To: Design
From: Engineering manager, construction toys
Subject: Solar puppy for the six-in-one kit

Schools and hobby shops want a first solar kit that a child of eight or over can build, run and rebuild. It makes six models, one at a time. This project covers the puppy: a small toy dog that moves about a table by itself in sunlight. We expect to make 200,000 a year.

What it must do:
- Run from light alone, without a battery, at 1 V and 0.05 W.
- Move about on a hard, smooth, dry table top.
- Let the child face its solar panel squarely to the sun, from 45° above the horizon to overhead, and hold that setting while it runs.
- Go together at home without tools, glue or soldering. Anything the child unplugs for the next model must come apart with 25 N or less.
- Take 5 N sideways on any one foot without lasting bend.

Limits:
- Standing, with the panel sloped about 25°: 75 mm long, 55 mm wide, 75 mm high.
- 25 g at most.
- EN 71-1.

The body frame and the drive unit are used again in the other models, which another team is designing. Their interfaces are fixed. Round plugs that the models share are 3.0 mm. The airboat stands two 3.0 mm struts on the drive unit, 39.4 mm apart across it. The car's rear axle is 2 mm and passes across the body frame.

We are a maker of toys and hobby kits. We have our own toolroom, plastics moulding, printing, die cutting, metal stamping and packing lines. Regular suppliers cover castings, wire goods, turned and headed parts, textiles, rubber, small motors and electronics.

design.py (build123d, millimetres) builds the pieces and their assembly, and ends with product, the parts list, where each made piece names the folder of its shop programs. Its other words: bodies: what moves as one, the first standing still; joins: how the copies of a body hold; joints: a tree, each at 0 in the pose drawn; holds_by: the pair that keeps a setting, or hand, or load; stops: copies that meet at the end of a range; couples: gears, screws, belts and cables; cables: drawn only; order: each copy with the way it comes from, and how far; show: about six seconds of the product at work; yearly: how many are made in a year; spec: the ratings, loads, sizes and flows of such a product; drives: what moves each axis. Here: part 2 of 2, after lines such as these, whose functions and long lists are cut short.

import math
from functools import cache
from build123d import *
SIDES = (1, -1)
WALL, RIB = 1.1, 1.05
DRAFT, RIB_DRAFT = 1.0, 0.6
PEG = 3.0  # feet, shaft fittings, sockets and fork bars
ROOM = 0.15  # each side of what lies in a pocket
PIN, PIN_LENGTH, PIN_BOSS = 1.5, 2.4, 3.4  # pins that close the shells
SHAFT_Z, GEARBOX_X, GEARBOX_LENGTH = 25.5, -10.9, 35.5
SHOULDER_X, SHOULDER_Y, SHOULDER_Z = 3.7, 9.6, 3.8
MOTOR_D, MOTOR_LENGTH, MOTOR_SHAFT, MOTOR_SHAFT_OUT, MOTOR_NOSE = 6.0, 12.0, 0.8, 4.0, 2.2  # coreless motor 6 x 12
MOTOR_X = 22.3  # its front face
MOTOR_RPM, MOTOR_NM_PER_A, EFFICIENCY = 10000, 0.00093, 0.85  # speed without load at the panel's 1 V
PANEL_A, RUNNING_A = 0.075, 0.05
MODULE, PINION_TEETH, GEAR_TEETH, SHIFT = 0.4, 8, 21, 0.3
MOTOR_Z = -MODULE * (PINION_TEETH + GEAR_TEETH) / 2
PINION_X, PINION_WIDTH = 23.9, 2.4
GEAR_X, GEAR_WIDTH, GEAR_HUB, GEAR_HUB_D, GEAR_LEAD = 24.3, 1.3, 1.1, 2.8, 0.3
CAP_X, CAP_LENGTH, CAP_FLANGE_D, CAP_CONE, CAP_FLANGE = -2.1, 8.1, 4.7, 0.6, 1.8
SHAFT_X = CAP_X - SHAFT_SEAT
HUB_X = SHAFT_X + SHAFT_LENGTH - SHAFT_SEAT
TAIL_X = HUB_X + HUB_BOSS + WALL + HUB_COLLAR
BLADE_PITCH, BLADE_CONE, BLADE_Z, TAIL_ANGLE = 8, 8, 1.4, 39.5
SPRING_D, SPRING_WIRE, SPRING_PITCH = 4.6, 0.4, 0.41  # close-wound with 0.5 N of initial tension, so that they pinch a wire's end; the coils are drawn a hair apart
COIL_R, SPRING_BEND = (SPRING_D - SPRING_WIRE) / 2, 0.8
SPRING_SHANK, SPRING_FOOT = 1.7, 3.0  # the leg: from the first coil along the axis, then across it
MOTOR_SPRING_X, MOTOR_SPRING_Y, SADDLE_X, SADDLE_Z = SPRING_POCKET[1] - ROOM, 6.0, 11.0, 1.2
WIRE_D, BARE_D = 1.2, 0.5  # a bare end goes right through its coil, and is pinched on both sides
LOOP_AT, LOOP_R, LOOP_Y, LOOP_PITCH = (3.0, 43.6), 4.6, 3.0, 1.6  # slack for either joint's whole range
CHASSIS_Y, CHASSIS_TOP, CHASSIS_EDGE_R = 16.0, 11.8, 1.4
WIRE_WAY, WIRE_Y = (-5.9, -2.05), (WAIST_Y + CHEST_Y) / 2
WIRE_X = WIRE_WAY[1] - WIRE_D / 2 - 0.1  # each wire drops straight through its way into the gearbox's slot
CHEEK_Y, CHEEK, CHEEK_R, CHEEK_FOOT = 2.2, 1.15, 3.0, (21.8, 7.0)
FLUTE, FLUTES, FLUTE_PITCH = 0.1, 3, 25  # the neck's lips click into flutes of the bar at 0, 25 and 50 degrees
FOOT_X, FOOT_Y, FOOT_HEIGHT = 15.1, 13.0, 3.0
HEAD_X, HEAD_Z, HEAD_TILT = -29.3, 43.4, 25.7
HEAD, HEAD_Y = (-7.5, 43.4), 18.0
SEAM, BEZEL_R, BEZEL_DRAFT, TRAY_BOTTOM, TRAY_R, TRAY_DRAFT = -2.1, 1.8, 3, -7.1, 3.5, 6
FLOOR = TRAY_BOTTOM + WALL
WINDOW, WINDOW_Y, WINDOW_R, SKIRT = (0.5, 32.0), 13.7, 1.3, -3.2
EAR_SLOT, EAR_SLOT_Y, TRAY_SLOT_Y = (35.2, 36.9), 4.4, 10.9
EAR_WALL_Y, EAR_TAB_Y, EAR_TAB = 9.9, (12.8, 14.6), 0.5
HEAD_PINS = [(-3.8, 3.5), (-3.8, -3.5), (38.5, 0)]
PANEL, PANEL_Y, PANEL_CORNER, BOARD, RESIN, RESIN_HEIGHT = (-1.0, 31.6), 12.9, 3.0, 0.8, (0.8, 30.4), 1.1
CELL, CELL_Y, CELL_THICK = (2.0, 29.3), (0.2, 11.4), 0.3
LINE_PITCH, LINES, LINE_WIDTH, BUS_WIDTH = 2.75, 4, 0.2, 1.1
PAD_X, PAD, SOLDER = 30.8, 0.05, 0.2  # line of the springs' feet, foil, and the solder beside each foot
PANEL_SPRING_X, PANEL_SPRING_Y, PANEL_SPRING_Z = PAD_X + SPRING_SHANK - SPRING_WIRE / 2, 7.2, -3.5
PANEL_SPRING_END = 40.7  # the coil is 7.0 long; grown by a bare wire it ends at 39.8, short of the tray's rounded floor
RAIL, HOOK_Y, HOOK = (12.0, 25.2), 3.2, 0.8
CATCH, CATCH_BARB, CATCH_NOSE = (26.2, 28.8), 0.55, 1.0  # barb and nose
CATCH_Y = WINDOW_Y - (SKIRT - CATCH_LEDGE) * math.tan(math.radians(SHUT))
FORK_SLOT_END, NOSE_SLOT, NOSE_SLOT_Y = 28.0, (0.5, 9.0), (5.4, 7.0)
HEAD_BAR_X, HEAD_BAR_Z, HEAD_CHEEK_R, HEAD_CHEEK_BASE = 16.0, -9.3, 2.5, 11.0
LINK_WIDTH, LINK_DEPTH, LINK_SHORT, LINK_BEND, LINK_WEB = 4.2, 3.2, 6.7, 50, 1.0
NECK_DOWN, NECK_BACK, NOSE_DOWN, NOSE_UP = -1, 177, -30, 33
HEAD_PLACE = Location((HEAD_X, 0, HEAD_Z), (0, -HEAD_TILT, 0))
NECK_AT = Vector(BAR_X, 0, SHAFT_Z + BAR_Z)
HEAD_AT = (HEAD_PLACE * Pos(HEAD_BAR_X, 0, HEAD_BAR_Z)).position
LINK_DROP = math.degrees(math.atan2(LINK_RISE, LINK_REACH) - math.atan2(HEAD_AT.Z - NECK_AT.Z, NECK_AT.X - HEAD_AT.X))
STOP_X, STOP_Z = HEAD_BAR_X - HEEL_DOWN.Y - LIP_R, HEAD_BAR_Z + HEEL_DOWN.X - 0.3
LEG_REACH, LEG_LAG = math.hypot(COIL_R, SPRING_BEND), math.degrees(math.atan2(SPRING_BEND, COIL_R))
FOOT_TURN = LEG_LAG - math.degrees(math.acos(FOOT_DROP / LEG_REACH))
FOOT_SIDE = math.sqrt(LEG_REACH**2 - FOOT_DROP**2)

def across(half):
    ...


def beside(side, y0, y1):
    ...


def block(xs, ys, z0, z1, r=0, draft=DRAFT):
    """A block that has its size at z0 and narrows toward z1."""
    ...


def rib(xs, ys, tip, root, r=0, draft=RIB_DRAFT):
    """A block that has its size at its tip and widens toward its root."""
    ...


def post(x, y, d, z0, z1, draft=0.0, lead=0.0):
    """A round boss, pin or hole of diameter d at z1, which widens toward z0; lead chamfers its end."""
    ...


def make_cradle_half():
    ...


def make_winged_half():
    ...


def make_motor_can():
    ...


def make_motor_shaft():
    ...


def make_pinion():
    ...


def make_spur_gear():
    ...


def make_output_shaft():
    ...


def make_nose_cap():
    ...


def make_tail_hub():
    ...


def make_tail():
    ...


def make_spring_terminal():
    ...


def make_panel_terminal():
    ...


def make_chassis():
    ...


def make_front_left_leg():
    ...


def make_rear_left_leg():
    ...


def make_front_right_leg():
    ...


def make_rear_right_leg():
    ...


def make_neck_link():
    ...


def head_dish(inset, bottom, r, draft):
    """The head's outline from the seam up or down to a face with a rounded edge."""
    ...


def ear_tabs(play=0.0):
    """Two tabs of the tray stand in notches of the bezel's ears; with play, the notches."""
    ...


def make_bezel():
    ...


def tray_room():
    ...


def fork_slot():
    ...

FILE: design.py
def tray_windows():
    hook = rib((PANEL[1] - HOOK - 0.6, PANEL[1] + ROOM), across(HOOK_Y + 0.2), FLOOR + BOARD + ROOM, TRAY_BOTTOM - 1, draft=2)
    ears = [rib(EAR_SLOT, beside(s, TRAY_SLOT_Y, HEAD_Y + 1), SEAM, TRAY_BOTTOM - 1, draft=3) for s in SIDES]
    vents = [rib(NOSE_SLOT, beside(s, *NOSE_SLOT_Y), FLOOR, TRAY_BOTTOM - 1, draft=2) for s in SIDES]
    catches = [rib((CATCH[0] - 0.3, CATCH[1] + 0.3), beside(s, CATCH_Y - 0.02, CATCH_Y + RIB + CATCH_BARB + 0.2), FLOOR + 0.5, TRAY_BOTTOM - 1, draft=RIB_DRAFT) for s in SIDES]
    return [hook, *ears, *vents, *catches]


def head_cheeks():
    """Two cheeks carry the fork's bar; the web that joins them in front is the head's nose-down stop."""
    root, back = FLOOR - 0.6, HEAD_BAR_X + HEAD_CHEEK_BASE / 2
    with BuildPart() as cheeks:
        with BuildSketch(Plane.XZ):
            with Locations((HEAD_BAR_X, HEAD_BAR_Z)):
                Circle(HEAD_CHEEK_R)
            Polygon((STOP_X - WALL - 0.3, root), (STOP_X - WALL + 0.1, STOP_Z + 0.6), (STOP_X - 0.5, STOP_Z), (STOP_X + 0.3, STOP_Z), (HEAD_BAR_X + 1.2, HEAD_BAR_Z - 2.1), (back, root), align=None)
        extrude(amount=5, both=True)
        add(block((STOP_X - 3, back + 1), across(CHEEK_Y + CHEEK + 0.1), root, STOP_Z - 1), mode=Mode.INTERSECT)
        add(rib((STOP_X, back + 1), across(CHEEK_Y), HEAD_BAR_Z, STOP_Z - 1), mode=Mode.SUBTRACT)
    return cheeks.part


def make_tray():
    root, fence = FLOOR - 0.3, SPRING_D / 2 + ROOM
    with BuildPart() as fittings:
        for s in SIDES:
            add(rib(RAIL, beside(s, PANEL_Y + ROOM, PANEL_Y + ROOM + RIB), SKIRT - ROOM, root))
            add(rib((PANEL_SPRING_END, HEAD[1]), beside(s, PANEL_SPRING_Y - fence - 0.3, PANEL_SPRING_Y + fence + 0.3), SEAM - 0.1, root))
            add(rib((EAR_SLOT[0] - WALL - 0.1, EAR_SLOT[1] + WALL + 0.1), beside(s, EAR_WALL_Y - 0.2, HEAD_Y), SEAM - 0.05, root))  # walls of the slot
            for t in SIDES:
                add(rib((EAR_SLOT[1] + 0.4, HEAD[1]), beside(s, PANEL_SPRING_Y + t * fence, PANEL_SPRING_Y + t * (fence + RIB)), PANEL_SPRING_Z + 0.3, root))
        add(rib((PANEL[1] - HOOK, PANEL[1] + ROOM + RIB + 0.05), across(HOOK_Y), SKIRT - ROOM, root))
        add([post(x, y, PIN_BOSS, root, SEAM - 0.1, draft=RIB_DRAFT) for x, y in HEAD_PINS])
        add([post(x, y, PIN, SEAM, SEAM - PIN_LENGTH - 0.6) for x, y in HEAD_PINS], mode=Mode.SUBTRACT)
    with BuildPart() as tray:
        add(head_dish(0, TRAY_BOTTOM, TRAY_R, TRAY_DRAFT))
        add(tray_room() - fittings.part, mode=Mode.SUBTRACT)
        add(head_cheeks())
        add([fork_slot(), *tray_windows()], mode=Mode.SUBTRACT)
        with BuildSketch(Plane.XZ):
            with Locations((HEAD_BAR_X, HEAD_BAR_Z)):
                Circle(PEG / 2)
        extrude(amount=CHEEK_Y + 0.5, both=True)
        add(ear_tabs())
    return tray.part


def cell_middles():
    return Locations(*[(sum(CELL) / 2, s * sum(CELL_Y) / 2) for s in SIDES])


def cell_outlines():
    with BuildSketch(Plane.XY.offset(BOARD + RESIN_HEIGHT)) as cells:
        with cell_middles():
            Rectangle(CELL[1] - CELL[0], CELL_Y[1] - CELL_Y[0])
    return cells.sketch


def grid_outlines():
    """Collector lines and bus strip of each cell."""
    length = CELL[1] - CELL[0] - 0.4
    with BuildSketch(Plane.XY.offset(BOARD + RESIN_HEIGHT)) as grids:
        with cell_middles():
            with GridLocations(0, LINE_PITCH, 1, LINES):
                Rectangle(length, LINE_WIDTH)
            with Locations(((length - BUS_WIDTH) / 2, 0)):
                Rectangle(BUS_WIDTH, CELL_Y[1] - CELL_Y[0] - 0.4)
    return grids.sketch


def make_solar_panel():
    with BuildPart() as panel:
        add(block(RESIN, across(PANEL_Y - 0.2), BOARD, BOARD + RESIN_HEIGHT, r=2.0, draft=0))
        fillet(panel.edges().group_by(Axis.Z)[-1], RESIN_HEIGHT - 0.1)
        with BuildSketch() as board:
            with Locations((sum(PANEL) / 2, 0)):
                Rectangle(PANEL[1] - PANEL[0], 2 * PANEL_Y)
            chamfer(board.vertices().group_by(Axis.X)[0], PANEL_CORNER)
        extrude(amount=BOARD)
        extrude(cell_outlines(), amount=-CELL_THICK, mode=Mode.SUBTRACT)
    return panel.part


def make_solar_cells():
    with BuildPart() as cells:
        extrude(cell_outlines(), amount=-CELL_THICK)
        extrude(grid_outlines(), amount=-CELL_THICK / 2, mode=Mode.SUBTRACT)
    return cells.part


def make_panel_conductors():
    with BuildPart() as conductors:
        for s in SIDES:  # a foil pad under each spring's foot, and the bead of solder in which the foot lies
            heel = s * PANEL_SPRING_Y - FOOT_SIDE
            foot = (heel + SPRING_BEND, heel + SPRING_FOOT)
            add(block((PAD_X - 0.35, PANEL[1] - 0.2), (foot[0], foot[1] + 0.2), BOARD + PAD, BOARD + PAD + SOLDER, r=0.3, draft=10))
            add(block((RESIN[1], PANEL[1]), (heel - 0.4, foot[1] + 0.4), BOARD, BOARD + PAD, draft=0))
            with Locations(Location((PAD_X, sum(foot) / 2, BOARD + PAD + SPRING_WIRE / 2), (90, 0, 0))):
                Cylinder(SPRING_WIRE / 2 + 0.01, foot[1] - foot[0] + 0.1, mode=Mode.SUBTRACT)
        extrude(grid_outlines(), amount=-CELL_THICK / 2)
    return conductors.part


def on_shaft(x, y=0.0, z=0.0):
    """A place in the gearbox, with the piece's z toward the tail."""
    return Location((GEARBOX_X + x, y, SHAFT_Z + z), (0, 90, 0))


def on_head(x, y, z):
    return HEAD_PLACE * Pos(x, y, z)


def on_foot(x, y):
    return Location((x, y, 0), (90, 0, 0))


if __name__ == "__main__":
    spring, panel_spring = make_spring_terminal(), make_panel_terminal()
    assembly = Compound(children=[
        Location((0, 0, SHAFT_Z)) * make_chassis(),  # Chassis-1
        on_foot(-FOOT_X, -FOOT_Y) * make_front_left_leg(),  # Front left leg-1
        on_foot(-FOOT_X, FOOT_Y) * make_front_right_leg(),  # Front right leg-1
        on_foot(FOOT_X, -FOOT_Y) * make_rear_left_leg(),  # Rear left leg-1
        on_foot(FOOT_X, FOOT_Y) * make_rear_right_leg(),  # Rear right leg-1
        Location((GEARBOX_X, 0, SHAFT_Z)) * make_winged_half(),  # Winged half-1
        Location((GEARBOX_X, 0, SHAFT_Z)) * make_cradle_half(),  # Cradle half-1
        on_shaft(MOTOR_X, 0, MOTOR_Z) * make_motor_can(),  # Motor can-1
        on_shaft(MOTOR_X, 0, MOTOR_Z) * make_motor_shaft(),  # Motor shaft-1
        on_shaft(PINION_X, 0, MOTOR_Z) * make_pinion(),  # Pinion-1
        on_shaft(SHAFT_X) * make_output_shaft(),  # Output shaft-1
        on_shaft(GEAR_X) * make_spur_gear(),  # Spur gear-1
        on_shaft(CAP_X) * Rot(180, 0, 0) * make_nose_cap(),  # Nose cap-1
        on_shaft(HUB_X) * make_tail_hub(),  # Tail hub-1
        on_shaft(TAIL_X) * Rot(0, 0, TAIL_ANGLE) * make_tail(),  # Tail-1
        *[on_shaft(MOTOR_SPRING_X, s * MOTOR_SPRING_Y) * Rot(180, 0, 0) * Rot(0, 0, s * 90 + LEG_LAG) * spring for s in SIDES],  # Spring terminal
        *[on_head(PANEL_SPRING_X, s * PANEL_SPRING_Y, PANEL_SPRING_Z) * Rot(0, 90, 0) * Rot(0, 0, FOOT_TURN) * panel_spring for s in SIDES],  # Panel terminal
        Location(NECK_AT, (90, 180, 0)) * Rot(0, 0, -LINK_DROP) * make_neck_link(),  # Neck link-1
        HEAD_PLACE * make_tray(),  # Tray-1
        HEAD_PLACE * make_bezel(),  # Bezel-1
        on_head(0, 0, FLOOR) * make_solar_panel(),  # Solar panel-1
        on_head(0, 0, FLOOR) * make_solar_cells(),  # Solar cells-1
        on_head(0, 0, FLOOR) * make_panel_conductors(),  # Panel conductors-1
    ])

WHITE, GREEN = "#f1f0ea plastic", "#12953f plastic"
MOTOR = "coreless motor 6 x 12, shaft 0.8, 1.2 V, 12000 rpm"
SOLAR = "small solar panel 1 V 75 mA, 32.5 x 26 x 2, epoxy"


def moulded(name, finish, material="ABS"):
    return {name: {"folder": name.lower().replace(" ", "_"), "material": material, "finish": finish}}


def gearbox_point(x, y, z):
    return [GEARBOX_X + x, y, SHAFT_Z + z]


def head_point(x, y, z):
    return list(on_head(x, y, z).position)


def head_way(x, y, z):
    return list(Vector(x, y, z).rotate(Axis.Y, -HEAD_TILT))


def wire(side, finish, arch):
    """A short wire from a spring of the panel, over its ear, through a loop of slack under the head and down through the chest to a spring of the motor."""
    slot, y = sum(EAR_SLOT) / 2, side * 5.6
    x, z = LOOP_AT
    start = ["head", head_point(slot + 2.6, y, 1.3), head_way(1, 0, 0)]
    end = ["body", [WIRE_X, side * WIRE_Y, SHAFT_Z + SHOULDER_Z], [0, 0, -1]]
    loop = [
        ["body", [x - LOOP_R * math.sin(turn), side * (LOOP_Y + LOOP_PITCH * turn / math.tau), z + LOOP_R * math.cos(turn)], [-math.cos(turn), 0, -math.sin(turn)]]
        for turn in (k * math.pi / 2 for k in range(5))]
    return [
        {"d": BARE_D, "finish": "tinned", "through": [
            ["head", head_point(slot, side * (PANEL_SPRING_Y + 1), PANEL_SPRING_Z - COIL_R), head_way(0, -side * 0.4, 1)],
            ["head", head_point(slot, side * (PANEL_SPRING_Y - 1), PANEL_SPRING_Z + COIL_R), head_way(0, -side * 0.4, 1)],
            start]},
        {"d": WIRE_D, "finish": finish, "through": [
            start,
            ["head", head_point(HEAD[1] + arch, y, -5), head_way(0, 0, -1)],
            ["head", head_point(HEAD[1] - 3, side * LOOP_Y, TRAY_BOTTOM - 4), head_way(-1, 0, -0.1)],
            *loop,
            ["body", [WIRE_X, side * WIRE_Y, SHAFT_Z + CHASSIS_TOP], [0, 0, -1]],
            end]},
        {"d": BARE_D, "finish": "tinned", "through": [end, ["body", [WIRE_X, side * WIRE_Y, SHAFT_Z - COIL_R], [0, 0, -1]]]},
    ]


def motor_lead(side, finish):
    """From the end cap, back over the can and out to the leg of its spring, to which it is soldered."""
    back, y = MOTOR_X - MOTOR_LENGTH, side * 1.7
    return {"d": 0.6, "finish": finish, "through": [
        ["body", gearbox_point(back + 0.4, side * 1.2, MOTOR_Z + 0.2), [-1, 0, 0]],
        ["body", gearbox_point(back - 2.8, side * 1.4, MOTOR_Z + 2.2), [0, 0, 1]],
        ["body", gearbox_point(back - 0.6, y, -1.6), [1, 0, 0]],
        ["body", gearbox_point(MOTOR_SPRING_X - 1.2, y, -1.6), [1, 0, 0]],
        ["body", gearbox_point(MOTOR_SPRING_X + SPRING_SHANK - 0.4, side * (MOTOR_SPRING_Y - LEG_REACH + 0.2), -0.3), [0.3, side, 0.5]]]}


UP, DOWN, FORE, AFT = [0, 0, 1], [0, 0, -1], [-1, 0, 0], [1, 0, 0]
RATIO = GEAR_TEETH / PINION_TEETH
TORQUE_PER_A = MOTOR_NM_PER_A * RATIO * EFFICIENCY
PANEL_COPIES = ["Solar panel-1", "Solar cells-1", "Panel conductors-1"]
FORK_WAY = [-math.cos(math.radians(LINK_BEND - LINK_DROP)), 0, math.sin(math.radians(LINK_BEND - LINK_DROP))]

product = {
    "name": "Solar puppy toy robot",
    "yearly": 200000,
    "pieces": {
        **moulded("Chassis", WHITE), **moulded("Winged half", WHITE), **moulded("Cradle half", WHITE),
        **moulded("Nose cap", WHITE), **moulded("Tail hub", WHITE), **moulded("Neck link", WHITE), **moulded("Bezel", WHITE),
        **moulded("Front left leg", GREEN), **moulded("Front right leg", GREEN), **moulded("Rear left leg", GREEN), **moulded("Rear right leg", GREEN),
        **moulded("Tail", GREEN), **moulded("Tray", GREEN),
        **moulded("Pinion", "white plastic", "PA6"), **moulded("Spur gear", "white plastic", "acetal (POM)"),
        "Output shaft": {"folder": "output_shaft", "material": "stainless steel 304", "finish": "stainless steel"},
        "Spring terminal": {"folder": "spring_terminal", "material": "spring steel", "finish": "nickel"},
        "Panel terminal": {"folder": "panel_terminal", "material": "spring steel", "finish": "nickel"},
        "Motor can": {"bought": MOTOR, "material": "steel, nickel plated", "finish": "nickel", "grams": 1.33},
        "Motor shaft": {"bought": MOTOR, "material": "stainless steel", "finish": "steel", "grams": 0.07},
        "Solar panel": {"bought": SOLAR, "material": "fibreglass and epoxy", "finish": "#1c1a1e plastic", "grams": 2.6},
        "Solar cells": {"bought": SOLAR, "material": "silicon", "finish": "#0a090e plastic", "grams": 0.4},
        "Panel conductors": {"bought": SOLAR, "material": "tinned copper", "finish": "tinned", "grams": 0.1},
    },
    "bodies": {
        "body": ["Chassis-1"],
        "output": ["Output shaft-1", "Spur gear-1", "Nose cap-1", "Tail hub-1", "Tail-1"],
        "rotor": ["Motor shaft-1", "Pinion-1"],
        "neck": ["Neck link-1"],
        "head": ["Tray-1", "Bezel-1", "Panel terminal-1", "Panel terminal-2", *PANEL_COPIES],
    },
    "joins": [
        *[[f"{end} {side} leg-1", "Chassis-1", "press"] for end in ("Front", "Rear") for side in ("left", "right")],
        ["Winged half-1", "Chassis-1", "press"],
        ["Cradle half-1", "Winged half-1", "press"],
        ["Motor can-1", "Cradle half-1", "snap"],
        ["Pinion-1", "Motor shaft-1", "press"],
        *[[copy, "Output shaft-1", "press"] for copy in ("Spur gear-1", "Nose cap-1", "Tail hub-1")],
        ["Tail-1", "Tail hub-1", "press"],
        ["Bezel-1", "Tray-1", "snap"],  # besides the two catches, three ribbed pins are pressed in
        ["Neck link-1", "Chassis-1", "snap"],
        ["Neck link-1", "Tray-1", "snap"],
        ["Solar cells-1", "Solar panel-1", "glue"],  # the panel is bought with its cells potted in resin
        ["Panel terminal-1", "Panel conductors-1", "solder"],
        ["Panel terminal-2", "Panel conductors-1", "solder"],
    ],
    "joints": [
        {"name": "tail", "type": "hinge", "on": "body", "moves": "output", "at": gearbox_point(GEAR_X, 0, 0), "axis": AFT},
        {"name": "motor", "type": "hinge", "on": "body", "moves": "rotor", "at": gearbox_point(MOTOR_X, 0, MOTOR_Z), "axis": AFT},
        # The puppy runs with its neck in one of the three clicks. The link swings on for the kit's other models:
        # on the puppy the head then comes into the tail's circle, and from about 90 it falls over.
        {"name": "neck", "type": "hinge", "on": "body", "moves": "neck", "at": list(NECK_AT), "axis": [0, 1, 0], "range": [NECK_DOWN, NECK_BACK], "holds_by": ["Neck link-1", "Chassis-1"]},
        {"name": "head", "type": "hinge", "on": "neck", "moves": "head", "at": list(HEAD_AT), "axis": [0, 1, 0], "range": [NOSE_DOWN, NOSE_UP], "holds_by": ["Neck link-1", "Tray-1"]},
    ],
    "stops": [
        {"joint": "neck", "at": NECK_DOWN, "between": ["Neck link-1", "Chassis-1"]},
        {"joint": "head", "at": NOSE_DOWN, "between": ["Tray-1", "Neck link-1"]},
        {"joint": "head", "at": NOSE_UP, "between": ["Tray-1", "Neck link-1"]},
    ],
    "couples": [{"follows": "motor", "drive": "tail", "ratio": -RATIO, "between": ["Pinion-1", "Spur gear-1"]}],
    "drives": [{"joint": "tail", "by": ["Motor can-1", "Motor shaft-1"], "rated": round(TORQUE_PER_A * RUNNING_A, 5), "peak": round(TORQUE_PER_A * PANEL_A, 5), "speed": round(6 * MOTOR_RPM / RATIO)}],
    # One rail: the panel, 1 V and 75 mA. Plus: panel spring, white wire, motor spring, red lead, motor.
    # Minus: blue lead, motor spring, green wire, panel spring. The puppy draws 50 mA; shade stops it.
    "cables": [*wire(1, "#4fae48 plastic", 3.8), *wire(-1, "#e4e6ea plastic", 2.5), motor_lead(1, "blue plastic"), motor_lead(-1, "red plastic")],
    "order": [
        {"group": "motor", "steps": [{"put": ["Motor can-1", "Motor shaft-1"]}, {"put": ["Pinion-1"], "from": AFT, "travel": 6}]},
        {"group": "shaft", "steps": [
            {"put": ["Output shaft-1"]},
            {"put": ["Spur gear-1"], "from": AFT, "travel": 16},
            {"put": ["Tail hub-1"], "from": AFT, "travel": 6},
            {"put": ["Nose cap-1"], "from": FORE, "travel": 6}]},
        {"group": "panel", "steps": [{"put": PANEL_COPIES}, {"put": ["Panel terminal-1", "Panel terminal-2"], "from": head_way(0, 0, 1), "travel": 5}]},
        {"group": "head", "steps": [
            {"put": ["Tray-1"]},
            {"put": ["@panel"], "path": [head_way(-HOOK - 0.1, 0, 0), head_way(0, 0, 10)]},
            {"put": ["Bezel-1"], "from": head_way(0, 0, 1), "travel": 10}]},
        {"put": ["Cradle half-1"]},
        {"put": ["@motor"], "from": UP, "travel": 14},
        {"put": ["Spring terminal-1", "Spring terminal-2"], "from": UP, "travel": 8},  # they come soldered to the motor's leads
        {"put": ["@shaft"], "from": UP, "travel": 10},
        {"put": ["Winged half-1"], "from": UP, "travel": 12},
        # The short wires go into the motor's springs now, while the gearbox's slots lie open on all sides.
        # Their free ends pass up through the wire ways as the chassis goes on.
        {"put": ["Rear left leg-1", "Rear right leg-1"], "from": AFT, "travel": 25},
        {"put": ["Chassis-1"], "from": UP, "travel": 15},
        {"put": ["Front left leg-1", "Front right leg-1"], "from": DOWN, "travel": 10},
        {"put": ["Tail-1"], "from": AFT, "travel": 10},
        {"put": ["Neck link-1"], "from": [-math.cos(math.radians(LINK_DROP)), 0, -math.sin(math.radians(LINK_DROP))], "travel": 5},
        {"put": ["@head"], "from": FORK_WAY, "travel": 20},  # last, the wires' free ends go into the panel's springs, from above
    ],
    "show": [
        {"move": {"neck": FLUTE_PITCH, "head": -25}, "seconds": 1.3},
        {"move": {"tail": 1440}, "seconds": 1.9, "steady": True},
        {"move": {"neck": 0, "head": 0, "tail": 2160}, "seconds": 1.2},
        {"move": {"tail": 3600}, "seconds": 1.6, "steady": True},
    ],
    "spec": {"size": [68, 46, 64], "grams": 19.4, "volts": 1, "watts": 0.05, "use": "toy"},
}
